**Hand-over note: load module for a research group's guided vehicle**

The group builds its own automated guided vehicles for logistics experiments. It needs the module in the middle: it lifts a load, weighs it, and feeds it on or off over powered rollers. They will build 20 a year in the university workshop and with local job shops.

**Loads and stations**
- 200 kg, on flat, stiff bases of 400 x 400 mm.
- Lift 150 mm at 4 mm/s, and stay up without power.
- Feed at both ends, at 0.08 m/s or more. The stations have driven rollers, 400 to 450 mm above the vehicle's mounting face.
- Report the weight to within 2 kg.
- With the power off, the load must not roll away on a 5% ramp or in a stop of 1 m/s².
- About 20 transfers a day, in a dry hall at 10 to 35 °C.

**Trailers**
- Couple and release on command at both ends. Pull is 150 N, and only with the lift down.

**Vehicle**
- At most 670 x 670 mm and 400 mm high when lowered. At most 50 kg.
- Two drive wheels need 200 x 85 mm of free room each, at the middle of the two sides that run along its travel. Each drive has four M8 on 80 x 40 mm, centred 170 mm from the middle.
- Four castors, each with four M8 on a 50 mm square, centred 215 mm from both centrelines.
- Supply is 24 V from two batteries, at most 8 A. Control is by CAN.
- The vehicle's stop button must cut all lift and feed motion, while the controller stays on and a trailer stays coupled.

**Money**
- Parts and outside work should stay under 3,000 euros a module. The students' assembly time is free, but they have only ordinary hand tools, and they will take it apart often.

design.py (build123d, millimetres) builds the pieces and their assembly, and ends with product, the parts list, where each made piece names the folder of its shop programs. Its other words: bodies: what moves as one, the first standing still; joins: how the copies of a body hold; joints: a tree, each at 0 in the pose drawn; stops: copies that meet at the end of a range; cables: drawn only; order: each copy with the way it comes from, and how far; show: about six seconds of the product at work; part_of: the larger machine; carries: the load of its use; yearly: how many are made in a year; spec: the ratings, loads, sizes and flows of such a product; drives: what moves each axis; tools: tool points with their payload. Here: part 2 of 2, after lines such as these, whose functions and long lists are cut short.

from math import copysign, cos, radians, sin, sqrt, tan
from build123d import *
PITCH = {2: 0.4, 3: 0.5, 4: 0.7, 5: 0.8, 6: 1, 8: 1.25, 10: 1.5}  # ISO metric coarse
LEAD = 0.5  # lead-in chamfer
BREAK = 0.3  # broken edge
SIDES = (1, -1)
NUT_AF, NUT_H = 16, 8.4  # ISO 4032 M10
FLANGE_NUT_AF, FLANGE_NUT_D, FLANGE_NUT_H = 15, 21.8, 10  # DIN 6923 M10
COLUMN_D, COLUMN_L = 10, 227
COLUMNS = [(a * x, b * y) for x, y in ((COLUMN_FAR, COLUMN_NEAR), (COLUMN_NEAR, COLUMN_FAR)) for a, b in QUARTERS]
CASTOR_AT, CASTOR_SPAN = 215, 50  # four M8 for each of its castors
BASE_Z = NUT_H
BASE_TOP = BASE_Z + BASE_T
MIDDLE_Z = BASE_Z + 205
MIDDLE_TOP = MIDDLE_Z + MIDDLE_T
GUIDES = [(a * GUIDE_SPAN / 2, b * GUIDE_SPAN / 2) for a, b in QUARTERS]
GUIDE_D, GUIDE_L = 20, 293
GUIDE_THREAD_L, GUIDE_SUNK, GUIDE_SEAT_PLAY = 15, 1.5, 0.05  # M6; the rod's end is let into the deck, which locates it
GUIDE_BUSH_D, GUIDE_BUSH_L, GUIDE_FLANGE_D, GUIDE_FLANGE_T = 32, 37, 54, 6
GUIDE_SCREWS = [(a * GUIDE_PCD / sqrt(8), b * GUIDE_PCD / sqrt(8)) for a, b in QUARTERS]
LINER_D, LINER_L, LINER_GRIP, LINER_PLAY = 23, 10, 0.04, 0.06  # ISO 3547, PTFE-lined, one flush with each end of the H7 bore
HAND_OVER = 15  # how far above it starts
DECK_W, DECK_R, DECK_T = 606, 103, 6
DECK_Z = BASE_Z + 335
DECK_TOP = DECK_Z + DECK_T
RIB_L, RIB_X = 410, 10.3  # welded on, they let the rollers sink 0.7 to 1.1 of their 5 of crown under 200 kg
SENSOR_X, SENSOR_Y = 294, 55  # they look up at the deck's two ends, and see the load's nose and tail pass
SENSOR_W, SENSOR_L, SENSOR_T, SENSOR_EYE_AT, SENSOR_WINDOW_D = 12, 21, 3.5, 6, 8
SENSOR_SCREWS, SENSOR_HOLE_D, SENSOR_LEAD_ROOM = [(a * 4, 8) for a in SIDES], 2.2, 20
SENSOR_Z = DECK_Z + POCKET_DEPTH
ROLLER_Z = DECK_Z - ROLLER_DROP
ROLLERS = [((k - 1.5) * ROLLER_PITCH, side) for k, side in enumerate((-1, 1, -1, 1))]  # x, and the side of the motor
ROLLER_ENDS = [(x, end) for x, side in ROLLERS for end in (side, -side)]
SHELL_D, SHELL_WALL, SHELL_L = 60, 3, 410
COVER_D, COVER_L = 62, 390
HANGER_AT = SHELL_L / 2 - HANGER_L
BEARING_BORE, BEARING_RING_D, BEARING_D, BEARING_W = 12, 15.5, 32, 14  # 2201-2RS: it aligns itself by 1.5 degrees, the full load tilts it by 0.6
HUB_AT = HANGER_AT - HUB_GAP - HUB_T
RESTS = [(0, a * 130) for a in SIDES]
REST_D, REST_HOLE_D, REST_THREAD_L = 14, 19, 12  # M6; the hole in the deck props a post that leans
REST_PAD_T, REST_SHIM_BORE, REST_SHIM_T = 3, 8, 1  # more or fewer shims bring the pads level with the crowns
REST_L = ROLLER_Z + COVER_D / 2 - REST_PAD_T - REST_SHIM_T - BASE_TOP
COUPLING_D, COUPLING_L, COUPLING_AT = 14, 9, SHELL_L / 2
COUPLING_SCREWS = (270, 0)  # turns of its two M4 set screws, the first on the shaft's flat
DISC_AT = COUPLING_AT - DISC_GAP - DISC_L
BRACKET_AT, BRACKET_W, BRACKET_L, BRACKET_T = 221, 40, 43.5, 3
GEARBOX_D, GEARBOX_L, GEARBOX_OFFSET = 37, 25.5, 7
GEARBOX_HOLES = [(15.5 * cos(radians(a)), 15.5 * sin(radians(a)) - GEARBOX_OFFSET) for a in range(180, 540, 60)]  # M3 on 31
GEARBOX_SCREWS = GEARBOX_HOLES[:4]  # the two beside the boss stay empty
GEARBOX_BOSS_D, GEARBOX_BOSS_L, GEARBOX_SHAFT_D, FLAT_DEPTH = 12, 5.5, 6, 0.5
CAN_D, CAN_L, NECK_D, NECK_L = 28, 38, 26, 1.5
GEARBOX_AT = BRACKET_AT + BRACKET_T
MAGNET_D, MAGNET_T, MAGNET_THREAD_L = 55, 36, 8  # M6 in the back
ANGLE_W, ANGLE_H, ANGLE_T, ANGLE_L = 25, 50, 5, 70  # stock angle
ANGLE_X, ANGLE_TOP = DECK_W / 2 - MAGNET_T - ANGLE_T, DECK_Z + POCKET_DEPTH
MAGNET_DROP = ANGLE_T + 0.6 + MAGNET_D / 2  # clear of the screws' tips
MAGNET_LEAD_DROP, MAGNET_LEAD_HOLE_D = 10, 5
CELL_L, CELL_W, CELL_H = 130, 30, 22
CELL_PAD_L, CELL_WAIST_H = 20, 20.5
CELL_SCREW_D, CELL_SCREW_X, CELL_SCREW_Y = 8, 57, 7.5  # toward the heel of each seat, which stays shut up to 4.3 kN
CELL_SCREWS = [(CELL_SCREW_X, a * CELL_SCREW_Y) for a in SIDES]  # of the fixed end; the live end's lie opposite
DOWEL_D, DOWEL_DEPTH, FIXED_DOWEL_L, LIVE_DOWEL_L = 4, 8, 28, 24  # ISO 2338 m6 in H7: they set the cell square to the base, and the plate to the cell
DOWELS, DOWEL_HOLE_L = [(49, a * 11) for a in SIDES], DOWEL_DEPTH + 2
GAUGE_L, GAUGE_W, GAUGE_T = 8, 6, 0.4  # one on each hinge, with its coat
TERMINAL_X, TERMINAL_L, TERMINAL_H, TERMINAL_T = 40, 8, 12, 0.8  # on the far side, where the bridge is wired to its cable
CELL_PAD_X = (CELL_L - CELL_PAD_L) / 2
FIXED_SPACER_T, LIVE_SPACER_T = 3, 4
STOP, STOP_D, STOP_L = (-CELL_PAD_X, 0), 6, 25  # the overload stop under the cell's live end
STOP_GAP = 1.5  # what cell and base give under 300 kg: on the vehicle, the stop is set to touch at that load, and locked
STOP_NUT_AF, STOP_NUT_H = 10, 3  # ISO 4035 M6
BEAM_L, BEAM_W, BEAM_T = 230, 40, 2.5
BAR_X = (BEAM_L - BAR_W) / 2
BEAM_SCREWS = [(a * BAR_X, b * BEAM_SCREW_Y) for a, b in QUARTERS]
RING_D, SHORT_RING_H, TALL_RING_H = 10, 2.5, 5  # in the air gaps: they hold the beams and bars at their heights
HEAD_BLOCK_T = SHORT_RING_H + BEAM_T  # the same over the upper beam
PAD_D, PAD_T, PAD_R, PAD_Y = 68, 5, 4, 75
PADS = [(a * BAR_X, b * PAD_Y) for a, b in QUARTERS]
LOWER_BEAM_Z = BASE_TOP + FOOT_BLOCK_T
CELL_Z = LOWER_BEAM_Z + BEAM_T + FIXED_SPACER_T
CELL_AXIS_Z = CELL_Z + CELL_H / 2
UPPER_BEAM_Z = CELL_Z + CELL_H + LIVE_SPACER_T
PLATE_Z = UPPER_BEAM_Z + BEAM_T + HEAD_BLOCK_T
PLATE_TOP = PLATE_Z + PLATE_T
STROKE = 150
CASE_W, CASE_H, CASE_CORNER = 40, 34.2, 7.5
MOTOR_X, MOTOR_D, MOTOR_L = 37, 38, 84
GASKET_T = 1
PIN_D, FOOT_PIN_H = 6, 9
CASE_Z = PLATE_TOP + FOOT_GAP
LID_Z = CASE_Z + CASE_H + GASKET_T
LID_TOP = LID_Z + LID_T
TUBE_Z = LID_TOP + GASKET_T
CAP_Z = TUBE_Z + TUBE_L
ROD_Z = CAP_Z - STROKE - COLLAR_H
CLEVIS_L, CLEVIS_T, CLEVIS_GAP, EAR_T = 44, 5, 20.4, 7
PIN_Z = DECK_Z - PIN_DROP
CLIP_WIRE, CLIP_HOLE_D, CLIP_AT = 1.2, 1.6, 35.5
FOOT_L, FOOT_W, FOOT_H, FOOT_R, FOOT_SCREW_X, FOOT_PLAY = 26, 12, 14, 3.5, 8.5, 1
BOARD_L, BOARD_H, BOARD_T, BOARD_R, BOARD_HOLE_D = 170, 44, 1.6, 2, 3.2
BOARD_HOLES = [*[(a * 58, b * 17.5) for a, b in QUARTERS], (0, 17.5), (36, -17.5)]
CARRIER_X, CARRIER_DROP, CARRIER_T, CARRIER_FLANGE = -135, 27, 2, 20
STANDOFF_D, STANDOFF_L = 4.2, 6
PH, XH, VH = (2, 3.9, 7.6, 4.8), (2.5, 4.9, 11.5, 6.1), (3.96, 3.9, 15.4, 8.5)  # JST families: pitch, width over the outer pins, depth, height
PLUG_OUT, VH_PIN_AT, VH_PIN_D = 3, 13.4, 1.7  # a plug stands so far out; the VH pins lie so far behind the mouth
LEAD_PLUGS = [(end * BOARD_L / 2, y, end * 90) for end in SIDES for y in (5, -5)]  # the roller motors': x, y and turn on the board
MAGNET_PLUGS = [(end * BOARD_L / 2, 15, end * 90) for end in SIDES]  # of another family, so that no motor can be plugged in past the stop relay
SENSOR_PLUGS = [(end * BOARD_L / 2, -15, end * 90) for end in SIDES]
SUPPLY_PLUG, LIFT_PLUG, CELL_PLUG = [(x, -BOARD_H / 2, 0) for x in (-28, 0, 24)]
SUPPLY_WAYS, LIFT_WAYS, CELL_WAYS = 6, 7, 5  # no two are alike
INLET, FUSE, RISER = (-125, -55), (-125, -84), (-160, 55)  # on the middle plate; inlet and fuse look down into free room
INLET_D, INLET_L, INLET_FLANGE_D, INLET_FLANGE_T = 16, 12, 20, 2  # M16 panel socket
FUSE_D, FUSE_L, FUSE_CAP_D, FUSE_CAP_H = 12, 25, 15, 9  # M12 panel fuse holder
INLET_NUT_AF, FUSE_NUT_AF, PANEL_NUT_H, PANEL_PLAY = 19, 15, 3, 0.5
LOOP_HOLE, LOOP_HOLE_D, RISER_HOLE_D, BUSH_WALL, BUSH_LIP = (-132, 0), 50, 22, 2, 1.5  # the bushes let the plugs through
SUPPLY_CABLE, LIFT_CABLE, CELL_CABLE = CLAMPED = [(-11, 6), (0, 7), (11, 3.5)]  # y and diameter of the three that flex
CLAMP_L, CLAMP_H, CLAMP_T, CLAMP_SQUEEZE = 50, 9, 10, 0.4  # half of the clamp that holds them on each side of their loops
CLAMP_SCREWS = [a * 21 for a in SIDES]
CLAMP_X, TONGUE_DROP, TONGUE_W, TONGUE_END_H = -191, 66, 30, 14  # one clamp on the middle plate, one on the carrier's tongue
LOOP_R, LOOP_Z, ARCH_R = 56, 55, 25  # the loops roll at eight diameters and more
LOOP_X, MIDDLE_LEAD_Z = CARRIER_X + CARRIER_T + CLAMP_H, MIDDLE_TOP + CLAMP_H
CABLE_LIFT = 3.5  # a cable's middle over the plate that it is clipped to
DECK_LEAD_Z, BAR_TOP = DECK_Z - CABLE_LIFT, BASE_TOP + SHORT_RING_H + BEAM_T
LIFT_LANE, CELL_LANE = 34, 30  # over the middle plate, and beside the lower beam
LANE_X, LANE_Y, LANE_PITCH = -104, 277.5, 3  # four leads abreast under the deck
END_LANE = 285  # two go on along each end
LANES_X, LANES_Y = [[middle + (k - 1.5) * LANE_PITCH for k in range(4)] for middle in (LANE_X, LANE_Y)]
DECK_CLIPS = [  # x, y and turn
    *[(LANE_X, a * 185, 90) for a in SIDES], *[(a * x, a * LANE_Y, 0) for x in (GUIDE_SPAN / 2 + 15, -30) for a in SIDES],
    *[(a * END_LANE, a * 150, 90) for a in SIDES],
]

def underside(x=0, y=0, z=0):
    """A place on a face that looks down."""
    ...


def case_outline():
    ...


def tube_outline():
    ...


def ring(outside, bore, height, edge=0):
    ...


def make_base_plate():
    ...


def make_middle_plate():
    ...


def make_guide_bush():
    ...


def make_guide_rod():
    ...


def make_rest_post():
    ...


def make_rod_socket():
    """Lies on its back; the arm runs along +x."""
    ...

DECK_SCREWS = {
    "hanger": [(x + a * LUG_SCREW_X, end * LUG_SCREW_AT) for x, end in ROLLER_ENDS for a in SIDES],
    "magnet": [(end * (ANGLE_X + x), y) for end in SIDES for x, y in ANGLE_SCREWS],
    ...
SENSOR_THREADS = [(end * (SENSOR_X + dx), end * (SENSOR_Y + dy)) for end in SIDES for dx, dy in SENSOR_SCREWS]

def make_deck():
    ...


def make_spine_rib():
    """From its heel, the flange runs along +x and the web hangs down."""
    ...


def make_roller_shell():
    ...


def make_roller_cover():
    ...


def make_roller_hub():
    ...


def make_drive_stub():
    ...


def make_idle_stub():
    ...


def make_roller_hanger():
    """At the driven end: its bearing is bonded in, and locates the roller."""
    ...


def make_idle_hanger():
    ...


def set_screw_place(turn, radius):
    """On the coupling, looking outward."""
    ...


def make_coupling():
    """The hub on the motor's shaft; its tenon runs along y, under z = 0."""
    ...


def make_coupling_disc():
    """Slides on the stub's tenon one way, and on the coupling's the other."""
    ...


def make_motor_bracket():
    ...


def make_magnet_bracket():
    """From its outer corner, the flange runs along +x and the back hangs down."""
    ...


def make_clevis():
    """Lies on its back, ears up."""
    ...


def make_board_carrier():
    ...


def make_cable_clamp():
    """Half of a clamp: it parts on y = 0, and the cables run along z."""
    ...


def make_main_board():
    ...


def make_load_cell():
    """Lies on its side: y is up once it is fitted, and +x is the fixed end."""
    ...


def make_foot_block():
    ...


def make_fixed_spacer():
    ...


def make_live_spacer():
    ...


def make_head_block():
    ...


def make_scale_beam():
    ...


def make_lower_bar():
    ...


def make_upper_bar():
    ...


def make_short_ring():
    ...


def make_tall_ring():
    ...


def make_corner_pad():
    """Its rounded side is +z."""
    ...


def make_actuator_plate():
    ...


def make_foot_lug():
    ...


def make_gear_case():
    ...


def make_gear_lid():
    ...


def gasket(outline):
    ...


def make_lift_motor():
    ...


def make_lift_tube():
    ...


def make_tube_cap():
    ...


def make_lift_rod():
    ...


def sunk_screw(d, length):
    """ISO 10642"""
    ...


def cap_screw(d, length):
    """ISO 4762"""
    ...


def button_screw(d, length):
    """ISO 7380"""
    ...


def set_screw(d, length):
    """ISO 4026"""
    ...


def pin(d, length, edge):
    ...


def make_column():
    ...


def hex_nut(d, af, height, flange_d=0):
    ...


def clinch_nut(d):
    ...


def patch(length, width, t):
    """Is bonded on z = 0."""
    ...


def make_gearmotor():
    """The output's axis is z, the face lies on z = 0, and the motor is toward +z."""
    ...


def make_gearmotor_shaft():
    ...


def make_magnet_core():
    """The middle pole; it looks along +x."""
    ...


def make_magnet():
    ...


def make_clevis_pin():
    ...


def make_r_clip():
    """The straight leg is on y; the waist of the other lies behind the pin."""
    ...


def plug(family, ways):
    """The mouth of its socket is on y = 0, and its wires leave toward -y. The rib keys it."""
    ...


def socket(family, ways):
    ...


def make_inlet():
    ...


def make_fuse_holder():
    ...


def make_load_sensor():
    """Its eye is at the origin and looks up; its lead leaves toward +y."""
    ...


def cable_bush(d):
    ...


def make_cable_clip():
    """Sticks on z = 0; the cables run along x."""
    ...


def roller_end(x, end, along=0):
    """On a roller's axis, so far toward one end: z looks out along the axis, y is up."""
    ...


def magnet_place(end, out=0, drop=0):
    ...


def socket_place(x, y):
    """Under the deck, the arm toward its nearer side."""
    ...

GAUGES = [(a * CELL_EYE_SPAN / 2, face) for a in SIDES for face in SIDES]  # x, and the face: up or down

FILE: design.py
CARRIER = Plane((CARRIER_X, 0, DECK_Z - CARRIER_DROP), x_dir=(0, 1, 0), z_dir=(1, 0, 0)).location
BOARD = CARRIER * Pos(0, 0, STANDOFF_L)
FIXED_CLAMP = Plane((CLAMP_X, 0, MIDDLE_LEAD_Z), x_dir=(0, 1, 0), z_dir=(1, 0, 0)).location
MOVING_CLAMP = CARRIER * Location((0, -TONGUE_DROP, CARRIER_T + CLAMP_H), (90, 0, 0))
CLAMPS = (MOVING_CLAMP, FIXED_CLAMP)


def on_board(x, y, turn):
    return BOARD * Location((x, y, BOARD_T), (0, 0, turn))


def on_deck(group):
    return [Pos(x, y, DECK_TOP) for x, y in DECK_SCREWS[group]]


if __name__ == "__main__":
    column, nut, flange_nut = make_column(), hex_nut(COLUMN_D, NUT_AF, NUT_H), hex_nut(COLUMN_D, FLANGE_NUT_AF, FLANGE_NUT_H, FLANGE_NUT_D)
    guide_bush, guide_rod, rod_socket, rib = make_guide_bush(), make_guide_rod(), make_rod_socket(), make_spine_rib()
    liner, gauge = ring(LINER_D + LINER_GRIP, GUIDE_D + LINER_PLAY, LINER_L, BREAK), patch(GAUGE_L, GAUGE_W, GAUGE_T)
    fixed_dowel, live_dowel = [pin(DOWEL_D, length, 0.4) for length in (FIXED_DOWEL_L, LIVE_DOWEL_L)]
    shell, cover, hub = make_roller_shell(), make_roller_cover(), make_roller_hub()
    drive_hanger, idle_hanger, drive_stub, idle_stub = make_roller_hanger(), make_idle_hanger(), make_drive_stub(), make_idle_stub()
    roller_inner, roller_outer = ring(BEARING_RING_D, BEARING_BORE, BEARING_W), ring(BEARING_D, BEARING_RING_D + 0.1, BEARING_W, LEAD)
    coupling, disc = make_coupling(), make_coupling_disc()
    bracket, gearmotor, gearmotor_shaft = make_motor_bracket(), make_gearmotor(), make_gearmotor_shaft()
    magnet_bracket, magnet, magnet_core = make_magnet_bracket(), make_magnet(), make_magnet_core()
    beam, lower_bar, upper_bar, pad = make_scale_beam(), make_lower_bar(), make_upper_bar(), make_corner_pad()
    short_ring, tall_ring, standoff = make_short_ring(), make_tall_ring(), ring(STANDOFF_D, 3, STANDOFF_L)
    sensor, sensor_socket, sensor_plug, lead_socket, lead_plug = make_load_sensor(), socket(XH, 3), plug(XH, 3), socket(XH, 2), plug(XH, 2)
    magnet_socket, magnet_plug = socket(PH, 2), plug(PH, 2)
    cable_clip, cable_clamp, m3_clinch, m4_clinch = make_cable_clip(), make_cable_clamp(), clinch_nut(3), clinch_nut(4)
    m3x8, m5x12, m5x16, m6x12, m6x16 = sunk_screw(3, 8), sunk_screw(5, 12), sunk_screw(5, 16), sunk_screw(6, 12), sunk_screw(6, 16)
    rest_shim, rest_post, rest_pad = ring(REST_D, REST_SHIM_BORE, REST_SHIM_T), make_rest_post(), pin(REST_D, REST_PAD_T, BREAK)
    m4x10, m4x12, m4x16 = [sunk_screw(4, length) for length in (10, 12, 16)]
    m2x6, m3x25, m5x20 = cap_screw(2, 6), cap_screw(3, 25), cap_screw(5, 20)
    m3_button, m8x35, grub = button_screw(3, 6), button_screw(CELL_SCREW_D, 35), set_screw(4, 4)
    grub_places = [set_screw_place(turn, GEARBOX_SHAFT_D / 2 - flat + 4) for turn, flat in zip(COUPLING_SCREWS, (FLAT_DEPTH, 0))]
    pin_y = CLEVIS_GAP / 2 + EAR_T

    assembly = Compound(children=[
        Pos(0, 0, BASE_Z) * make_base_plate(),  # Base plate-1
        *[Pos(x, y, COLUMN_L) * column for x, y in COLUMNS],  # Column
        *[Pos(x, y, 0) * nut for x, y in COLUMNS],  # Base nut
        *[Pos(x, y, BASE_TOP) * flange_nut for x, y in COLUMNS],  # Flange nut
        *[underside(x, y, MIDDLE_Z) * flange_nut for x, y in COLUMNS],  # Flange nut
        *[Pos(x, y, MIDDLE_TOP) * flange_nut for x, y in COLUMNS],  # Flange nut
        Pos(0, 0, MIDDLE_Z) * make_middle_plate(),  # Middle plate-1
        *[Pos(x, y, MIDDLE_Z - GUIDE_FLANGE_T) * guide_bush for x, y in GUIDES],  # Guide bush
        *[Pos(x, y, MIDDLE_Z - GUIDE_FLANGE_T + z) * liner for x, y in GUIDES for z in (0, GUIDE_BUSH_L - LINER_L)],  # Bush liner
        *[underside(x + dx, y + dy, MIDDLE_Z - GUIDE_FLANGE_T) * m4x10 for x, y in GUIDES for dx, dy in GUIDE_SCREWS],  # Housing screw
        Pos(*INLET, MIDDLE_Z) * make_inlet(),  # Inlet-1
        Pos(*INLET, MIDDLE_TOP) * hex_nut(INLET_D, INLET_NUT_AF, PANEL_NUT_H),  # Inlet nut-1
        Pos(*FUSE, MIDDLE_Z) * make_fuse_holder(),  # Inlet fuse-1
        Pos(*FUSE, MIDDLE_TOP) * hex_nut(FUSE_D, FUSE_NUT_AF, PANEL_NUT_H),  # Holder nut-1
        Pos(*LOOP_HOLE, MIDDLE_TOP) * cable_bush(LOOP_HOLE_D),  # Loop bush-1
        Pos(*RISER, MIDDLE_TOP) * cable_bush(RISER_HOLE_D),  # Riser bush-1
        *[Pos(x, y, DECK_Z) * Rot(0, 0, turn) * underside() * cable_clip for x, y, turn in DECK_CLIPS],  # Cable clip
        *[Pos(-BAR_X, CELL_LANE, BAR_TOP) * cable_clip],  # Cable clip
        *[place * Rot(turn, 0, 0) * cable_clamp for place in CLAMPS for turn in (0, 180)],  # Cable clamp
        *[place * Location((x, CLAMP_H, 0), (-90, 0, 0)) * m3x25 for place in CLAMPS for x in CLAMP_SCREWS],  # Clamp screw

        *[Pos(x, y, BASE_TOP) * short_ring for x, y in BEAM_SCREWS],  # Short ring
        *[Pos(a * BAR_X, 0, BASE_TOP + SHORT_RING_H) * lower_bar for a in SIDES],  # Lower bar
        *[Pos(x, y, LOWER_BEAM_Z - TALL_RING_H) * tall_ring for x, y in BEAM_SCREWS],  # Tall ring
        Pos(CELL_PAD_X, 0, BASE_TOP) * make_foot_block(),  # Foot block-1
        Pos(0, 0, LOWER_BEAM_Z) * beam,  # Lower beam-1
        *[Pos(x, y, LOWER_BEAM_Z + BEAM_T) * m5x20 for x, y in BEAM_SCREWS],  # Beam screw
        Pos(CELL_PAD_X, 0, CELL_Z - FIXED_SPACER_T) * make_fixed_spacer(),  # Fixed spacer-1
        Location((0, 0, CELL_AXIS_Z), (90, 0, 0)) * make_load_cell(),  # Load cell-1
        *[Location((x, 0, CELL_AXIS_Z + face * CELL_WAIST_H / 2), (90 - 90 * face, 0, 0)) * gauge for x, face in GAUGES],  # Strain gauge
        Location((TERMINAL_X, CELL_W / 2, CELL_AXIS_Z), (-90, 0, 0)) * patch(TERMINAL_L, TERMINAL_H, TERMINAL_T),  # Bridge terminal-1
        *[underside(x, y, CELL_Z + DOWEL_DEPTH) * fixed_dowel for x, y in DOWELS],  # Fixed end dowel
        *[Pos(-x, y, CELL_Z + CELL_H - DOWEL_DEPTH) * live_dowel for x, y in DOWELS],  # Live end dowel
        *[underside(x, y, BASE_Z) * m8x35 for x, y in CELL_SCREWS],  # Fixed end screw
        underside(*STOP, CELL_Z - STOP_GAP - STOP_L) * set_screw(STOP_D, STOP_L),  # Stop screw-1
        underside(*STOP, BASE_Z) * hex_nut(STOP_D, STOP_NUT_AF, STOP_NUT_H),  # Stop nut-1
        *[Pos(x, y, BASE_TOP) * rest_shim for x, y in RESTS],  # Rest shim
        *[Pos(x, y, BASE_TOP + REST_SHIM_T) * rest_post for x, y in RESTS],  # Rest post
        *[underside(x, y, BASE_Z) * m6x16 for x, y in RESTS],  # Rest screw
        *[Pos(x, y, BASE_TOP + REST_SHIM_T + REST_L) * rest_pad for x, y in RESTS],  # Rest pad
        Rot(0, 0, 180) * Pos(CELL_PAD_X, 0, CELL_Z + CELL_H) * make_live_spacer(),  # Live spacer-1
        Rot(0, 0, 180) * Pos(0, 0, UPPER_BEAM_Z) * beam,  # Upper beam-1
        Rot(0, 0, 180) * Pos(CELL_PAD_X, 0, PLATE_Z - HEAD_BLOCK_T) * make_head_block(),  # Head block-1
        *[Pos(x, y, UPPER_BEAM_Z + BEAM_T) * short_ring for x, y in BEAM_SCREWS],  # Short ring
        *[Pos(a * BAR_X, 0, PLATE_Z - BEAM_T) * upper_bar for a in SIDES],  # Upper bar
        *[underside(x, y, UPPER_BEAM_Z) * m5x20 for x, y in BEAM_SCREWS],  # Beam screw
        *[underside(x, y, PLATE_Z - BEAM_T) * pad for x, y in PADS],  # Corner pad
        *[underside(x, y, PLATE_Z - BEAM_T - PAD_T) * m5x20 for x, y in PADS],  # Pad screw
        Pos(0, 0, PLATE_Z) * make_actuator_plate(),  # Actuator plate-1
        *[Pos(-x, y, PLATE_TOP) * m8x35 for x, y in CELL_SCREWS],  # Live end screw
        Pos(0, 0, PLATE_TOP) * make_foot_lug(),  # Foot lug-1
        *[underside(a * FOOT_SCREW_X, 0, PLATE_Z) * m4x16 for a in SIDES],  # Foot screw
        Location((0, CASE_W / 2, PLATE_TOP + FOOT_PIN_H), (90, 0, 0)) * pin(PIN_D, CASE_W, 0.6),  # Foot pin-1

        Pos(0, 0, CASE_Z) * make_gear_case(),  # Gear case-1
        Pos(0, 0, LID_Z - GASKET_T) * gasket(case_outline()),  # Case gasket-1
        Pos(0, 0, LID_Z) * make_gear_lid(),  # Gear lid-1
        Pos(MOTOR_X, 0, LID_TOP) * make_lift_motor(),  # Lift motor-1
        Pos(0, 0, LID_TOP) * gasket(tube_outline()),  # Tube gasket-1
        Pos(0, 0, TUBE_Z) * make_lift_tube(),  # Lift tube-1
        Pos(0, 0, CAP_Z) * make_tube_cap(),  # Tube cap-1
        Pos(0, 0, ROD_Z) * make_lift_rod(),  # Lift rod-1

        Pos(0, 0, DECK_Z) * make_deck(),  # Deck-1
        *[Rot(0, 0, turn) * Pos(RIB_X, 0, DECK_Z) * rib for turn in (0, 180)],  # Spine rib
        underside(z=DECK_Z) * make_clevis(),  # Clevis-1
        *[place * m4x12 for place in on_deck("clevis")],  # Clevis screw
        Location((0, pin_y, PIN_Z), (90, 0, 0)) * make_clevis_pin(),  # Clevis pin-1
        Location((0, pin_y - CLIP_AT, PIN_Z), (90, 0, 0)) * make_r_clip(),  # R-clip-1
        *[socket_place(x, y) * rod_socket for x, y in GUIDES],  # Rod socket
        *[place * m5x16 for place in on_deck("socket")],  # Socket screw
        *[Pos(x, y, DECK_Z + GUIDE_SUNK - GUIDE_L) * guide_rod for x, y in GUIDES],  # Guide rod
        *[place * m6x16 for place in on_deck("rod")],  # Rod screw
        *[magnet_place(end) * magnet_bracket for end in SIDES],  # Magnet bracket
        *[place * m3x8 for place in on_deck("magnet")],  # Angle screw
        *[magnet_place(end, ANGLE_T, MAGNET_DROP) * magnet for end in SIDES],  # Magnet
        *[magnet_place(end, ANGLE_T, MAGNET_DROP) * magnet_core for end in SIDES],  # Magnet core
        *[magnet_place(end, 0, MAGNET_DROP) * Rot(0, -90, 0) * m6x12 for end in SIDES],  # Magnet screw
        *[Rot(0, 0, turn) * Pos(SENSOR_X, SENSOR_Y, SENSOR_Z) * sensor for turn in (0, 180)],  # Load sensor
        *[underside(x, y, SENSOR_Z - SENSOR_T) * m2x6 for x, y in SENSOR_THREADS],  # Sensor screw

        *[roller_end(x, side) * shell for x, side in ROLLERS],  # Roller shell
        *[roller_end(x, side) * cover for x, side in ROLLERS],  # Roller cover
        *[roller_end(x, end, HUB_AT) * hub for x, end in ROLLER_ENDS],  # Roller hub
        *[roller_end(x, side, HUB_AT) * drive_stub for x, side in ROLLERS],  # Drive stub
        *[roller_end(x, -side, HUB_AT) * idle_stub for x, side in ROLLERS],  # Idle stub
        *[roller_end(x, side, HANGER_AT) * drive_hanger for x, side in ROLLERS],  # Roller hanger
        *[roller_end(x, -side, HANGER_AT) * idle_hanger for x, side in ROLLERS],  # Idle hanger
        *[roller_end(x, end, HANGER_AT) * roller_outer for x, end in ROLLER_ENDS],  # Roller bearing outer
        *[roller_end(x, end, HANGER_AT) * roller_inner for x, end in ROLLER_ENDS],  # Roller bearing inner
        *[place * m5x12 for place in on_deck("hanger")],  # Hanger screw
        *[roller_end(x, side, DISC_AT) * disc for x, side in ROLLERS],  # Coupling disc
        *[roller_end(x, side, COUPLING_AT) * coupling for x, side in ROLLERS],  # Coupling
        *[roller_end(x, side, COUPLING_AT) * place * grub for x, side in ROLLERS for place in grub_places],  # Set screw
        *[roller_end(x, side, BRACKET_AT) * bracket for x, side in ROLLERS],  # Motor bracket
        *[place * m4x16 for place in on_deck("bracket")],  # Bracket screw
        *[roller_end(x, side, GEARBOX_AT) * gearmotor for x, side in ROLLERS],  # Gearmotor
        *[roller_end(x, side, GEARBOX_AT) * gearmotor_shaft for x, side in ROLLERS],  # Gearmotor shaft
        *[roller_end(x, side, BRACKET_AT) * underside(dx, dy) * m3x8 for x, side in ROLLERS for dx, dy in GEARBOX_SCREWS],  # Gearmotor screw

        CARRIER * make_board_carrier(),  # Board carrier-1
        *[underside(x, y, DECK_Z - CARRIER_T) * m4_clinch for x, y in DECK_SCREWS["carrier"]],  # Clinch nut
        *[CARRIER * underside(x, -TONGUE_DROP) * m3_clinch for x in CLAMP_SCREWS],  # Clamp nut
        *[place * m4x10 for place in on_deck("carrier")],  # Carrier screw
        *[CARRIER * Pos(x, y) * standoff for x, y in BOARD_HOLES],  # Standoff
        BOARD * make_main_board(),  # Main board-1
        *[BOARD * Pos(x, y, BOARD_T) * m3_button for x, y in BOARD_HOLES],  # Board screw
        *[on_board(*place) * lead_socket for place in LEAD_PLUGS],  # Lead socket
        *[on_board(*place) * lead_plug for place in LEAD_PLUGS],  # Lead plug
        *[on_board(*place) * magnet_socket for place in MAGNET_PLUGS],  # Magnet socket
        *[on_board(*place) * magnet_plug for place in MAGNET_PLUGS],  # Magnet plug
        *[on_board(*place) * sensor_socket for place in SENSOR_PLUGS],  # Sensor socket
        *[on_board(*place) * sensor_plug for place in SENSOR_PLUGS],  # Sensor plug
        on_board(*SUPPLY_PLUG) * socket(VH, SUPPLY_WAYS),  # Supply socket-1
        on_board(*SUPPLY_PLUG) * plug(VH, SUPPLY_WAYS),  # Supply plug-1
        on_board(*LIFT_PLUG) * socket(VH, LIFT_WAYS),  # Lift socket-1
        on_board(*LIFT_PLUG) * plug(VH, LIFT_WAYS),  # Lift plug-1
        on_board(*CELL_PLUG) * socket(XH, CELL_WAYS),  # Cell socket-1
        on_board(*CELL_PLUG) * plug(XH, CELL_WAYS),  # Cell plug-1
    ])


# The product


def made(folder, material, finish):
    return {"folder": folder, "material": material, "finish": finish}


def bought(name, finish, material, grams, *threads):
    return {"bought": name, "finish": finish, "material": material, "grams": grams, **({"threads": list(threads)} if threads else {})}


def thread(male, d, start, end, pitch=None):
    return {"male": male, "d": d, "pitch": pitch or PITCH[d], "from": start, "to": end}


def copies(name, first, last=None):
    """Copies first to last of a piece, or 1 to first."""
    return [f"{name}-{k}" for k in (range(first, last + 1) if last else range(1, first + 1))]


def put(names, way=None, travel=None, **more):
    return {"put": names if isinstance(names, list) else [names], **({"from": list(way), "travel": travel} if way else {}), **more}


def group(name, *steps):
    return {"group": name, "steps": list(steps)}


ABOVE, BELOW, FRONT, BACK, RIGHT, LEFT = (0, 0, 1), (0, 0, -1), (0, -1, 0), (0, 1, 0), (1, 0, 0), (-1, 0, 0)
ALUMINIUM, STEEL = "aluminium 6061-T6", "mild steel S235"
FRAME_STEEL, TOUGH_STEEL = "structural steel S355", "alloy steel 42CrMo4"
HARD_PLATE = "wear steel 450 HB"  # for its strength: the thin plates at the load cell bear 350 to 500 MPa at full load
GEARMOTOR = "37 mm spur gear motor 24 V 10 W, 270:1, 30 rpm, 1.2 N m, shaft 6 x 19"
ACTUATOR = "linear actuator 24 V 3 A, 2500 N, 4 mm/s, stroke 150, self-locking, with limit switches and two Hall sensors"
ACTUATOR_PARTS = {  # finish, material and share of its 1.2 kg
    "Gear case": ("#b2bed1 aluminium", "aluminium", 260), "Case gasket": ("black plastic", "plastic", 1), "Gear lid": ("#b2bed1 aluminium", "aluminium", 48),
    "Lift motor": ("#abb4cb zinc steel", "steel", 350), "Tube gasket": ("black plastic", "plastic", 1), "Lift tube": ("#a7b0c7 aluminium", "aluminium", 330),
    "Tube cap": ("#333333 plastic", "plastic", 10), "Lift rod": ("stainless steel", "stainless steel", 200),
}
BEARING = "sealed self-aligning ball bearing 2201-2RS, 12 x 32 x 14"
MAGNET = "permanent holding magnet with a release coil, 55 x 36, 24 V 12 W, 400 N"
INLET_NAME = "M16 panel socket, 6 pole, 30 V 10 A, with lock nut"
CONNECTORS = {
    "Lead": "JST XH 2-way connector 3 A", "Magnet": "JST PH 2-way connector 2 A", "Sensor": "JST XH 3-way connector",
    "Supply": "JST VH 6-way connector 10 A", "Lift": "JST VH 7-way connector 10 A", "Cell": "JST XH 5-way connector",
}
STANDARD = {
    "Housing screw": "ISO10642 M4x10", "Beam screw": "ISO4762 M5x20", "Pad screw": "ISO4762 M5x20", "Foot screw": "ISO10642 M4x16",
    "Fixed end screw": "ISO7380 M8x35", "Live end screw": "ISO7380 M8x35", "Stop screw": "ISO4026 M6x25", "Stop nut": "ISO4035 M6", "Rest screw": "ISO10642 M6x16",
    "Clevis screw": "ISO10642 M4x12", "Socket screw": "ISO10642 M5x16", "Rod screw": "ISO10642 M6x16", "Angle screw": "ISO10642 M3x8", "Magnet screw": "ISO10642 M6x12",
    "Hanger screw": "ISO10642 M5x12", "Set screw": "ISO4026 M4x4", "Gearmotor screw": "ISO10642 M3x8", "Bracket screw": "ISO10642 M4x16", "Sensor screw": "ISO4762 M2x6",
    "Carrier screw": "ISO10642 M4x10", "Clinch nut": "CLINCH M4", "Standoff": "STANDOFF M3x6", "Board screw": "ISO7380 M3x6", "Clamp screw": "ISO4762 M3x25", "Clamp nut": "CLINCH M3",
}

pieces = {
    "Base plate": made("base_plate", HARD_PLATE, "#b4afaa paint"),
    "Middle plate": made("middle_plate", FRAME_STEEL, "#6c6ed8 paint"),
    "Guide rod": made("guide_rod", "hardened shaft steel", "#b4c0d4 steel"),
    "Rod socket": made("rod_socket", "aluminium 7075-T6", "#a9b1c9 aluminium"),
    "Deck": made("deck", FRAME_STEEL, "#b4afaa paint"),
    "Spine rib": made("spine_rib", FRAME_STEEL, "#b4afaa paint"),
    "Clevis": made("clevis", TOUGH_STEEL, "#b2bed1 zinc steel"),
    "Roller shell": made("roller_shell", ALUMINIUM, "#a9b1c9 aluminium"),
    "Roller cover": made("roller_cover", "rubber NBR", "#54352a rubber"),
    "Roller hub": made("roller_hub", ALUMINIUM, "aluminium"),
    "Drive stub": made("drive_stub", "stainless steel 303", "stainless steel"),
    "Idle stub": made("idle_stub", "stainless steel 303", "stainless steel"),
    "Roller hanger": made("roller_hanger", TOUGH_STEEL, "#a9b1c9 zinc steel"),
    "Idle hanger": made("idle_hanger", TOUGH_STEEL, "#a9b1c9 zinc steel"),
    "Coupling": made("coupling", "brass C360", "brass"),
    "Coupling disc": made("coupling_disc", "acetal (POM)", "black plastic"),
    "Motor bracket": made("motor_bracket", "steel DC01", "#747777 paint"),
    "Magnet bracket": made("magnet_bracket", "aluminium 6063-T6", "#b2bed1 aluminium"),
    "Board carrier": made("board_carrier", "steel DC01", "zinc steel"),
    "Cable clamp": made("cable_clamp", "acetal (POM)", "black plastic"),
    "Main board": made("main_board", "FR4", "green plastic"),
    "Foot block": made("foot_block", STEEL, "zinc steel"),
    "Fixed spacer": made("fixed_spacer", STEEL, "#a9b1c9 zinc steel"),
    "Live spacer": made("live_spacer", STEEL, "#a9b1c9 zinc steel"),
    "Head block": made("head_block", STEEL, "zinc steel"),
    "Lower beam": made("scale_beam", TOUGH_STEEL, "#b4afaa zinc steel"),
    "Upper beam": made("scale_beam", TOUGH_STEEL, "#a9b1c9 zinc steel"),
    "Lower bar": made("lower_bar", STEEL, "#b4afaa zinc steel"),
    "Upper bar": made("upper_bar", STEEL, "#b4afaa zinc steel"),
    "Short ring": made("short_ring", "stainless steel 303", "stainless steel"),
    "Tall ring": made("tall_ring", "stainless steel 303", "stainless steel"),
    "Corner pad": made("corner_pad", ALUMINIUM, "#e1d2ca aluminium"),
    "Actuator plate": made("actuator_plate", HARD_PLATE, "#b2bed1 zinc steel"),
    "Foot lug": made("foot_lug", STEEL, "zinc steel"),
    "Guide bush": made("guide_bush", "phosphor bronze", "#9c6230 bronze"),
    "Load cell": made("load_cell", TOUGH_STEEL, "#bfb6af nickel"),
    "Rest post": made("rest_post", ALUMINIUM, "#a9b1c9 aluminium"),
    "Rest pad": bought(f"urethane disc {REST_D} x {REST_PAD_T}, 95 Shore A", "#54352a rubber", "polyurethane", 0.6),
    "Rest shim": bought(f"shim ring DIN 988 {REST_SHIM_BORE} x {REST_D} x {REST_SHIM_T}", "steel", "steel", 0.8),
    **{name: bought(ACTUATOR, *look) for name, look in ACTUATOR_PARTS.items()},
    **{name: {"bought": size, **({"finish": "zinc steel"} if size.startswith("ISO") else {})} for name, size in STANDARD.items()},
    "Column": {"bought": f"ROD M10x{COLUMN_L}", "finish": "#b4c0d4 zinc steel"},
    "Base nut": {"bought": "ISO4032 M10", "finish": "#a9b6cb zinc steel"},
    "Flange nut": bought("flange nut DIN 6923 M10", "#dccdc4 zinc steel", "steel", 11, thread(False, COLUMN_D, (0, 0, 0), (0, 0, FLANGE_NUT_H))),
    "Bush liner": bought(f"wrapped plain bush ISO 3547, steel with a PTFE lining, {GUIDE_D} x {LINER_D} x {LINER_L}", "dark grey plastic", "steel and PTFE", 7),
    "Strain gauge": bought("foil strain gauge for steel, 350 ohm, 3 mm grid, sealed", "#bfb6af plastic", "polyimide", 0.05),
    "Bridge terminal": bought("bondable solder terminal, 4 pads, 12 x 8", "#bfb6af plastic", "glass epoxy", 0.2),
    "Fixed end dowel": {"bought": f"ISO2338 {DOWEL_D}x{FIXED_DOWEL_L}"},
    "Live end dowel": {"bought": f"ISO2338 {DOWEL_D}x{LIVE_DOWEL_L}"},
    "Foot pin": bought("coiled spring pin ISO 8750 6 x 40", "#a9b1c9 steel", "spring steel", 7),
    "Roller bearing outer": bought(BEARING, "steel", "bearing steel", 45),
    "Roller bearing inner": bought(BEARING, "steel", "bearing steel", 8),
    "Load sensor": bought("flat diffuse photoelectric sensor 24 V PNP, 5 to 30 mm, 21 x 12 x 3.5", "black plastic", "plastic", 3),
    "Clevis pin": bought("clevis pin ISO 2341 B 6 x 40, hardened", "#a9b1c9 zinc steel", "hardened steel", 10),
    "R-clip": {**bought("R-clip 1.2 for a 6 mm pin", "#f102cc paint", "spring steel", 0.3), "flexible": True},
    "Magnet": bought(MAGNET, "#abb4cb zinc steel", "magnet and potted coil in a steel case", 417, thread(False, 6, (0, 0, 0), (MAGNET_THREAD_L, 0, 0))),
    "Magnet core": bought(MAGNET, "#b1bcc0 steel", "steel", 83),
    "Gearmotor": bought(GEARMOTOR, "#e1d6cf zinc steel", "steel", 185, *[thread(False, 3, (x, y, 0), (x, y, 6)) for x, y in GEARBOX_HOLES]),
    "Gearmotor shaft": bought(GEARMOTOR, "steel", "steel", 5),

    "Inlet": bought(INLET_NAME, "nickel", "brass", 14, thread(True, INLET_D, (0, 0, 0), (0, 0, INLET_L), 1)),
    "Inlet nut": bought("lock nut M16x1", "nickel", "brass", 3, thread(False, INLET_D, (0, 0, 0), (0, 0, PANEL_NUT_H), 1)),
    "Inlet fuse": bought("M12 panel fuse holder with a 5 x 20 fuse, 8 A, 32 V DC", "black plastic", "plastic", 7, thread(True, FUSE_D, (0, 0, 0), (0, 0, FUSE_L / 2), 1)),
    "Holder nut": bought("lock nut M12x1", "nickel", "brass", 2, thread(False, FUSE_D, (0, 0, 0), (0, 0, PANEL_NUT_H), 1)),
    "Loop bush": bought("nylon cable bush for a 50 mm hole", "light grey plastic", "PA6", 3),
    "Riser bush": bought("nylon cable bush for a 22 mm hole", "light grey plastic", "PA6", 1),
    "Cable clip": bought("self-adhesive nylon cable clip 14 x 8", "light grey plastic", "PA6", 0.4),
    **{f"{use} {half}": bought(name, "white plastic", "PA6", 1) for use, name in CONNECTORS.items() for half in ("socket", "plug")},
}

turning = {f"roller {k}": [*[f"{name}-{k}" for name in ("Roller shell", "Roller cover", "Drive stub", "Idle stub", "Coupling disc", "Coupling", "Gearmotor shaft")],
                           *[copy for name in ("Roller hub", "Roller bearing inner", "Set screw") for copy in copies(name, 2 * k - 1, 2 * k)]] for k in range(1, 5)}
connector_counts = {"Lead": len(LEAD_PLUGS), "Magnet": len(MAGNET_PLUGS), "Sensor": len(SENSOR_PLUGS), "Supply": 1, "Lift": 1, "Cell": 1}
deck_counts = {
    "Deck": 1, "Spine rib": 2, "Clevis": 1, "Clevis screw": 4, "Clevis pin": 1, "R-clip": 1, "Lift rod": 1, "Load sensor": 2, "Sensor screw": 4,
    "Rod socket": 4, "Socket screw": len(DECK_SCREWS["socket"]), "Guide rod": 4, "Rod screw": 4, "Magnet bracket": 2, "Angle screw": 8, "Magnet": 2, "Magnet core": 2, "Magnet screw": 2,
    "Roller hanger": 4, "Idle hanger": 4, "Roller bearing outer": 8, "Hanger screw": 16, "Motor bracket": 4, "Bracket screw": 16, "Gearmotor": 4, "Gearmotor screw": 16,
    "Board carrier": 1, "Carrier screw": 3, "Clinch nut": 3, "Standoff": 6, "Main board": 1, "Board screw": 6,
    "Cable clip": len(DECK_CLIPS), "Cable clamp": 2, "Clamp screw": 2, "Clamp nut": 2,
    **{f"{use} {half}": count for use, count in connector_counts.items() for half in ("socket", "plug")},
}


def roller_steps(k, side):
    """Roller k and its drive are built aside. Each bearing is pressed on by its inner ring, and the hanger slides over it last."""
    driven, idle = (0, side, 0), (0, -side, 0)
    ends = [(2 * k - 1, driven, f"Drive stub-{k}", f"Roller hanger-{k}"), (2 * k, idle, f"Idle stub-{k}", f"Idle hanger-{k}")]
    return [
        *[group(f"hub {n}", put(f"Roller hub-{n}"), put(axle, way, 20), put([f"Roller bearing outer-{n}", f"Roller bearing inner-{n}"], way, 50)) for n, way, axle, _ in ends],
        group(f"roller {k}", put(f"Roller shell-{k}"), put(f"Roller cover-{k}", driven, SHELL_L),
              *[put(f"@hub {n}", way, 45) for n, way, _, _ in ends], *[put(name, way, 50) for _, way, _, name in ends], put(f"Coupling disc-{k}", driven, 30)),
        group(f"drive {k}", put(f"Motor bracket-{k}"), put([f"Gearmotor-{k}", f"Gearmotor shaft-{k}"], driven, 50), put(copies("Gearmotor screw", 4 * k - 3, 4 * k), idle, 12),
              put(f"Coupling-{k}", idle, 15), put(f"Set screw-{2 * k - 1}", BELOW, 8), put(f"Set screw-{2 * k}", (-side, 0, 0), 8)),
    ]


# Every screw gets medium thread locker, the driven ends' bearings retaining compound, and the guide rods a film of light oil.
# The screws of hangers and sockets are grade 10.9, tightened to 7 N m; the load cell's too, to 28 N m, once its dowels are in.
# The columns' nuts are only snug until the deck is pinned and has run its stroke: the middle plate finds its place over the actuator, and they are locked.
# The cables come with their plugs, and are laid before the clamps are shut.
order = [
    group("weldment", put("Deck-1"), put(copies("Spine rib", 2), BELOW, 10)),
    group("cell", put("Load cell-1"), *[put(f"Strain gauge-{k}", (0, 0, face), 5) for k, (_, face) in enumerate(GAUGES, 1)], put("Bridge terminal-1", BACK, 5)),
    group("platform", put("Actuator plate-1"), put("Foot lug-1", ABOVE, 10), put(copies("Foot screw", 2), BELOW, 20), put(copies("Upper bar", 2), BELOW, 10),
          put(copies("Corner pad", 4), BELOW, 10), put(copies("Pad screw", 4), BELOW, 25), put([*copies("Short ring", 5, 8), "Head block-1"], BELOW, 10),
          put("Upper beam-1", BELOW, 10), put(copies("Beam screw", 5, 8), BELOW, 25), put("Live spacer-1", BELOW, 10), put("@cell", BELOW, 10),
          put(copies("Live end dowel", 2), ABOVE, 30), put(copies("Live end screw", 2), ABOVE, 40)),
    *[group(f"bush {k}", put(f"Guide bush-{k}"), put(f"Bush liner-{2 * k - 1}", BELOW, 15), put(f"Bush liner-{2 * k}", ABOVE, 15)) for k in range(1, 5)],
    group("middle", put("Middle plate-1"), *[put(f"@bush {k}", BELOW, 40) for k in range(1, 5)], put(copies("Housing screw", 16), BELOW, 15),
          put(["Inlet-1", "Inlet fuse-1"], BELOW, 30), put(["Inlet nut-1", "Holder nut-1"], ABOVE, 25), put(["Loop bush-1", "Riser bush-1"], ABOVE, 10)),
    *[step for k, (_, side) in enumerate(ROLLERS, 1) for step in roller_steps(k, side)],
    *[group(f"magnet {k}", put(f"Magnet bracket-{k}"), put([f"Magnet-{k}", f"Magnet core-{k}"], (end, 0, 0), 25),
            put(f"Magnet screw-{k}", (-end, 0, 0), 15)) for k, end in enumerate(SIDES, 1)],
    group("board", put("Main board-1"), *[put([f"{use} socket-{k}", f"{use} plug-{k}"], RIGHT, 10) for use, count in connector_counts.items() for k in range(1, count + 1)]),
    group("carrier", put("Board carrier-1"), put(copies("Standoff", 6) + copies("Clamp nut", 2), LEFT, 10), put(copies("Clinch nut", 3), BELOW, 6),
          put("@board", RIGHT, 25), put(copies("Board screw", 6), RIGHT, 10)),
    *[group(f"guide {k}", put(f"Rod socket-{k}"), put(f"Guide rod-{k}", BELOW, 30)) for k in range(1, 5)],
    group("deck", put("@weldment"), put("Clevis-1", BELOW, 25), put(copies("Clevis screw", 4), ABOVE, 20),
          put("@carrier", BELOW, 30), put(copies("Carrier screw", 3), ABOVE, 15),
          put(copies("Cable clip", len(DECK_CLIPS)) + copies("Load sensor", 2), BELOW, 10), put(copies("Sensor screw", 4), BELOW, 12),
          put("@magnet 1", BELOW, 20), put("@magnet 2", BELOW, 20), put(copies("Angle screw", 8), ABOVE, 12),
          *[put(f"@roller {k}", BELOW, 70) for k in range(1, 5)], put(copies("Hanger screw", 16), ABOVE, 12),
          *[put(f"@drive {k}", (0, side, 0), 90) for k, (_, side) in enumerate(ROLLERS, 1)], put(copies("Bracket screw", 16), ABOVE, 20),
          *[put(f"@guide {k}", BELOW, 60) for k in range(1, 5)], put(copies("Rod screw", 4), ABOVE, 25), put(copies("Socket screw", deck_counts["Socket screw"]), ABOVE, 20)),
    put("Base plate-1"), put([*copies("Short ring", 4), "Foot block-1"], ABOVE, 10), put(copies("Lower bar", 2), ABOVE, 10),
    put([*copies("Tall ring", 4), f"Cable clip-{len(DECK_CLIPS) + 1}"], ABOVE, 10),
    put("Lower beam-1", ABOVE, 10), put(copies("Beam screw", 4), ABOVE, 25), put("Fixed spacer-1", ABOVE, 10),
    put("@platform", ABOVE, 30), put(copies("Fixed end dowel", 2), BELOW, 35), put(copies("Fixed end screw", 2), BELOW, 40),
    put("Stop screw-1", BELOW, 25), put("Stop nut-1", BELOW, 10),
    put([f"{name}-1" for name in ACTUATOR_PARTS], ABOVE, 25), put("Foot pin-1", FRONT, 45),
    put(copies("Column", 8), ABOVE, 20), put(copies("Base nut", 8), BELOW, 12), put(copies("Flange nut", 8), ABOVE, COLUMN_L), put(copies("Flange nut", 9, 16), ABOVE, 30),
    put("@middle", ABOVE, 150), put(copies("Flange nut", 17, 24), ABOVE, 15),
    put("Cable clamp-3", ABOVE, 10), put("Cable clamp-4", ABOVE, 10), put(copies("Clamp screw", 3, 4), ABOVE, 30),
    put("@deck", ABOVE, 300), put("Clevis pin-1", BACK, 35),
    put("R-clip-1", in_place="threaded"),  # sprung on from below, between the ribs
    put(copies("Rest shim", 2), ABOVE, REST_L + 10), put(copies("Rest post", 2), ABOVE, REST_L + 10),  # through the deck
    put(copies("Rest screw", 2), BELOW, 20), put(copies("Rest pad", 2), ABOVE, 10),
    *[put(half, path=[[40, 0, 0], [0, -DECK_W / 2 - CLAMP_L, 0]]) for half in copies("Cable clamp", 2)], put(copies("Clamp screw", 2), RIGHT, 30),
]


def way(body, radius, *corners):
    """Points and directions of a cable that runs from corner to corner and rounds each one."""
    corners = [Vector(c) for c in corners]
    ways = [(b - a).normalized() for a, b in zip(corners, corners[1:])]
    points = [(corners[0], ways[0])]
    for corner, come, go in zip(corners[1:], ways, ways[1:]):
        half = radians(come.get_angle(go)) / 2
        middle = corner + (go - come).normalized() * radius * (1 / cos(half) - 1)
        points += [(corner - come * radius * tan(half), come), (middle, (come + go).normalized()), (corner + go * radius * tan(half), go)]
    points.append((corners[-1], ways[-1]))
    kept = [points[0]] + [b for a, b in zip(points, points[1:]) if (b[0] - a[0]).length > 0.05]
    return [[body, [round(v, 1) for v in at], [round(v, 3) for v in toward]] for at, toward in kept]


def plug_end(family, place):
    return (on_board(*place) * Pos(0, -PLUG_OUT, family[3] / 2)).position


def looped(cable, family, place, *corners):
    """From the frame's corners through the clamp on the middle plate, down round a loop, and up through the carrier's clamp to a plug of the board."""
    (y, d), end, clamp_z = cable, plug_end(family, place), MOVING_CLAMP.position.Z
    radius, outer = 3 * d + 0.5, LOOP_X - 2 * LOOP_R
    arch = [(outer + ARCH_R, y, MIDDLE_LEAD_Z), (outer, y, MIDDLE_LEAD_Z), (outer, y, MIDDLE_LEAD_Z - ARCH_R)]
    loop = [(LOOP_X - LOOP_R, y, LOOP_Z), (LOOP_X, y, LOOP_Z), (LOOP_X, y, clamp_z)]
    rise = [loop[-1], (LOOP_X, y, clamp_z + 16), (end.X, end.Y, end.Z - 10), end]
    return {"d": d, "finish": "grey rubber", "through": way("frame", radius, *corners, arch[0]) + way("frame", ARCH_R, *arch)[1:]
            + way("deck", LOOP_R, *loop) + way("deck", radius, *rise)[1:]}


def deck_lead(family, place, lane_x, *corners):
    """From a plug at the board's end, past the rod socket and along the deck's underside."""
    start = plug_end(family, place)
    side = 1 if start.Y > 0 else -1
    rise = [start, start + Vector(0, side * 4, 0), (lane_x, side * 116, start.Z), (lane_x, side * 135, start.Z), (lane_x, side * 165, DECK_LEAD_Z)]
    return {"d": 2.8, "finish": "grey rubber", "through": way("deck", 9, *rise, (lane_x, corners[0][1], DECK_LEAD_Z), *corners)}


def roller_lead(k, place, lane_x, lane_y):
    x, side = ROLLERS[k - 1]
    return deck_lead(XH, place, lane_x, (x, side * lane_y, DECK_LEAD_Z), (x, side * lane_y, ROLLER_Z - GEARBOX_OFFSET + CAN_D / 2))


def end_lead(end, family, place, lane_x, lane, *corners):
    """In lane 0 or 1, round the deck's corner and along its +x end; or the same, turned half round."""
    x = END_LANE + (lane - 0.5) * LANE_PITCH
    corners = [(x - 55, LANES_Y[lane], DECK_LEAD_Z), (x, LANES_Y[lane] - 55, DECK_LEAD_Z), (x, 130, DECK_LEAD_Z), *corners]
    return deck_lead(family, place, lane_x, *[(end * x, end * y, z) for x, y, z in corners])


def sensor_lead(end, place, lane_x):
    y, z = SENSOR_Y - SENSOR_EYE_AT + SENSOR_L, SENSOR_Z - SENSOR_T / 2
    return end_lead(end, XH, place, lane_x, 1, (SENSOR_X, y + 1.5 * SENSOR_LEAD_ROOM, DECK_LEAD_Z), (SENSOR_X, y + SENSOR_LEAD_ROOM, DECK_LEAD_Z), (SENSOR_X, y + 5, z), (SENSOR_X, y, z))


def magnet_lead(end, place, lane_x):
    x, z = ANGLE_X - 20, ANGLE_TOP - MAGNET_LEAD_DROP
    return end_lead(end, PH, place, lane_x, 0, (x, 60, DECK_LEAD_Z), (x, 0, z), (ANGLE_X + ANGLE_T, 0, z))


def gauge_lead(x, face):
    """A gauge's two wires: over the cell's far edge, and along its side to the terminal."""
    y, top = CELL_W / 2 + TERMINAL_T, CELL_AXIS_Z + face * (CELL_WAIST_H / 2 + GAUGE_T)
    z = CELL_AXIS_Z + face * (TERMINAL_H / 2 - 1 + copysign(0.5, x))
    return {"d": 0.6, "finish": "grey rubber", "through": way("frame", 2, (x, 0, top), (x, y, top), (x, y, z), (TERMINAL_X, y, z))}


# Rails. Two 12 V batteries in series reach the inlet; the 8 A fuse beside it guards all that follows, the flexing supply cable too.
#   VM, 24 V, 4.6 A, 6.2 A peak: through the transistor Q3 and the stop relay K1 (12 A) to the five H-bridges, which limit their own currents.
#   +24V, 0.2 A, or 0.7 A while a magnet lets go: through F2 (1 A) to the stop loop, the magnets, the load sensors and the 5 V converter.
#   +5V, 0.5 A: from U1 to the load cell, its converter, the Hall sensors and U2.  +3V3, 0.2 A: from U2 to the controller and the CAN driver.
# Supply cable, 2 x 0.75 and 4 x 0.34 mm2, inlet to J1: battery, CAN, and the loop through the vehicle's latching stop button.
#   Pressed, it opens K1 and Q3, either of which cuts every motor, and K1 shorts VM through a resistor, which brakes the rollers.
#   Released, K1 shuts first, without current, and Q3 then charges VM slowly. The controller reads the loop and both switches, and stays on. The magnets hold without current.
# Lift, 3 A, held to 3.6 A: U5, which reports its current and faults, J2, screened lift cable 2 x 0.75 and 4 x 0.34 mm2, the screen's tail 0.34 too
#   (the VH contacts of J1 and J2 take 0.33 to 0.83, the PH contacts of J9 and J10 0.05 to 0.22, the XH contacts of all others 0.08 to 0.33). Its two Hall sensors give the height.
#   Its own limit switches, shut at rest, break the motor's current at both ends. The screw locks itself: there is no brake.
#   With the bushes' drag, 200 kg ask 2320 N if centred, 2500 at 25 off centre and 3000 at 70: the load is centred before it is lifted.
# Load cell: four gauges, wired at the terminal as a full bridge, U4 (24 bit; its digital side runs on +3V3), J4, screened cell cable 4 x 0.14 mm2.
#   The weight is the mean of a short rise and a short fall, in which the bushes' drag cancels.
# Roller motors, 0.4 A, held to 0.64 A: U6 to U9, J5 to J8, a lead of 2 x 0.25 mm2 each. Between feeds the bridges short them.
# Magnets, 0.5 A to let go, one at a time and with the motors at rest: Q1 and Q2 with flyback diodes, J9 and J10, a lead of 2 x 0.14 mm2 each. Their PH plugs and the motors' XH plugs don't fit each other's sockets.
# Load sensors, 0.02 A: J11 and J12, a lead of 3 x 0.14 mm2 each. A feed out halts 0.6 s after the nose has passed one, and ends 0.5 s after the tail has.
#   A load that comes aboard is timed as it passes, and run on to the middle.
INLET_TOP, FUSE_TOP, CELL_LEAD_Z = MIDDLE_Z + INLET_L, MIDDLE_Z + FUSE_L, BAR_TOP + CABLE_LIFT
FUSE_TAP = (INLET[0], INLET[1] - 5.5)
cables = [
    looped(SUPPLY_CABLE, VH, SUPPLY_PLUG, (*INLET, INLET_TOP), (*INLET, INLET_TOP + 29), (CLAMP_X + 19, SUPPLY_CABLE[0], MIDDLE_LEAD_Z)),
    looped(LIFT_CABLE, VH, LIFT_PLUG, (MOTOR_X, 12, LID_TOP + MOTOR_L), (MOTOR_X, 12, MIDDLE_LEAD_Z), (5, LIFT_LANE, MIDDLE_LEAD_Z),
           (LOOP_HOLE[0], LIFT_LANE, MIDDLE_LEAD_Z), (CLAMP_X + 21, LIFT_CABLE[0], MIDDLE_LEAD_Z)),
    looped(CELL_CABLE, XH, CELL_PLUG, (TERMINAL_X, CELL_W / 2 + TERMINAL_T, CELL_AXIS_Z), (TERMINAL_X, CELL_LANE, CELL_AXIS_Z), (-10, CELL_LANE, CELL_LEAD_Z),
           (-125, CELL_LANE, CELL_LEAD_Z), (*RISER, CELL_LEAD_Z), (*RISER, MIDDLE_LEAD_Z), (CLAMP_X + 15, CELL_CABLE[0], MIDDLE_LEAD_Z)),
    {"d": 3, "finish": "red rubber", "through": way("frame", 10, (*FUSE_TAP, INLET_TOP), (*FUSE_TAP, FUSE_TOP + 12), (*FUSE, FUSE_TOP + 12), (*FUSE, FUSE_TOP))},
    *[gauge_lead(x, face) for x, face in GAUGES],
    sensor_lead(1, SENSOR_PLUGS[0], LANES_X[2]), magnet_lead(1, MAGNET_PLUGS[0], LANES_X[3]),
    roller_lead(2, LEAD_PLUGS[0], LANES_X[1], LANES_Y[2]), roller_lead(4, LEAD_PLUGS[1], LANES_X[0], LANES_Y[3]),
    sensor_lead(-1, SENSOR_PLUGS[1], LANES_X[1]), magnet_lead(-1, MAGNET_PLUGS[1], LANES_X[0]),
    roller_lead(1, LEAD_PLUGS[2], LANES_X[2], LANES_Y[2]), roller_lead(3, LEAD_PLUGS[3], LANES_X[3], LANES_Y[2]),
]

product = {
    "name": "Lift, weighing and roller-feed module of a guided vehicle",
    "yearly": 20,
    "part_of": "automated guided vehicle",
    "pieces": pieces,
    "bodies": {"frame": ["Base plate-1"], "deck": [copy for name, count in deck_counts.items() for copy in copies(name, count)], **turning},
    "joins": [
        *[[copy, "Deck-1", "weld"] for copy in copies("Spine rib", 2)],  # stitched on both sides, but not beside the rests' holes, and the deck straightened afterwards
        *[[f"Roller cover-{k}", f"Roller shell-{k}", "glue"] for k in range(1, 5)],
        *[join for n in range(1, 9) for axle in [f"{'Drive' if n % 2 else 'Idle'} stub-{(n + 1) // 2}"] for join in (
            [f"Roller hub-{n}", f"Roller shell-{(n + 1) // 2}", "press"], [axle, f"Roller hub-{n}", "press"], [f"Roller bearing inner-{n}", axle, "press"])],
        *[[f"Roller bearing outer-{2 * k - 1}", f"Roller hanger-{k}", "glue"] for k in range(1, 5)],
        *[[f"Bush liner-{n}", f"Guide bush-{(n + 1) // 2}", "press"] for n in range(1, 9)],
        *[[copy, "Load cell-1", "glue"] for copy in (*copies("Strain gauge", len(GAUGES)), "Bridge terminal-1")],
        *[[copy, "Load cell-1", "press"] for copy in copies("Fixed end dowel", 2) + copies("Live end dowel", 2)],
        ["Foot pin-1", "Gear case-1", "press"], ["R-clip-1", "Clevis pin-1", "clamp"],
        *[[f"Rest pad-{k}", f"Rest post-{k}", "glue"] for k in (1, 2)],
        *[[f"{name} bush-1", "Middle plate-1", "press"] for name in ("Loop", "Riser")],
        *[[f"Cable clip-{k}", "Deck-1" if k <= len(DECK_CLIPS) else "Lower bar-2", "glue"] for k in range(1, len(DECK_CLIPS) + 2)],
        *[[copy, "Board carrier-1", "press"] for copy in copies("Standoff", 6) + copies("Clinch nut", 3) + copies("Clamp nut", 2)],
        *[[copy, "Main board-1", "solder"] for use, count in connector_counts.items() for copy in copies(f"{use} socket", count)],
    ],
    "joints": [
        {"name": "lift", "type": "slide", "on": "frame", "moves": "deck", "at": [0, 0, PIN_Z], "axis": ABOVE, "range": [0, STROKE]},
        *[{"name": f"roller {k}", "type": "hinge", "on": "deck", "moves": f"roller {k}", "at": [x, 0, ROLLER_Z], "axis": BACK} for k, (x, _) in enumerate(ROLLERS, 1)],
    ],
    "stops": [{"joint": "lift", "at": 0, "between": ["Lift rod-1", "Lift tube-1"]}, {"joint": "lift", "at": STROKE, "between": ["Lift rod-1", "Tube cap-1"]}],
    "drives": [  # each peak is what the H-bridge's current limit allows
        {"joint": "lift", "by": ["Lift tube-1", "Lift rod-1"], "rated": 2500, "peak": 3000, "speed": 4, "brake": False},
        *[{"joint": f"roller {k}", "by": [f"Gearmotor-{k}", f"Gearmotor shaft-{k}"], "rated": 1.2, "peak": 2, "speed": 180, "brake": False} for k in range(1, 5)],
    ],
    "tools": [{"on": "Deck-1", "at": [0, 0, ROLLER_Z + COVER_D / 2], "payload_kg": 200}],
    "carries": [{"on": copies("Roller cover", 4), "newtons": 1960}],
    "cables": cables,
    "order": order,
    "show": [
        {"move": {"lift": STROKE}, "seconds": 2},
        {"move": {f"roller {k}": 280 for k in range(1, 5)}, "seconds": 1, "steady": True},
        {"move": {"lift": STROKE - HAND_OVER}, "seconds": 0.5},
        {"move": {f"roller {k}": 720 for k in range(1, 5)}, "seconds": 1.5, "steady": True},
        {"move": {"lift": 0}, "seconds": 1.5},
    ],
    "spec": {
        "size": [DECK_W, DECK_W, ROLLER_Z + COVER_D / 2], "grams": 37000, "volts": 24,
        "loads": [{"on": "Roller cover-4", "newtons": 1960, "way": BELOW}],  # the whole payload on the end roller, should a feed fail to halt
        "mates": [["Base plate-1", f"holes {CASTOR_SPAN}"]],
    },
}
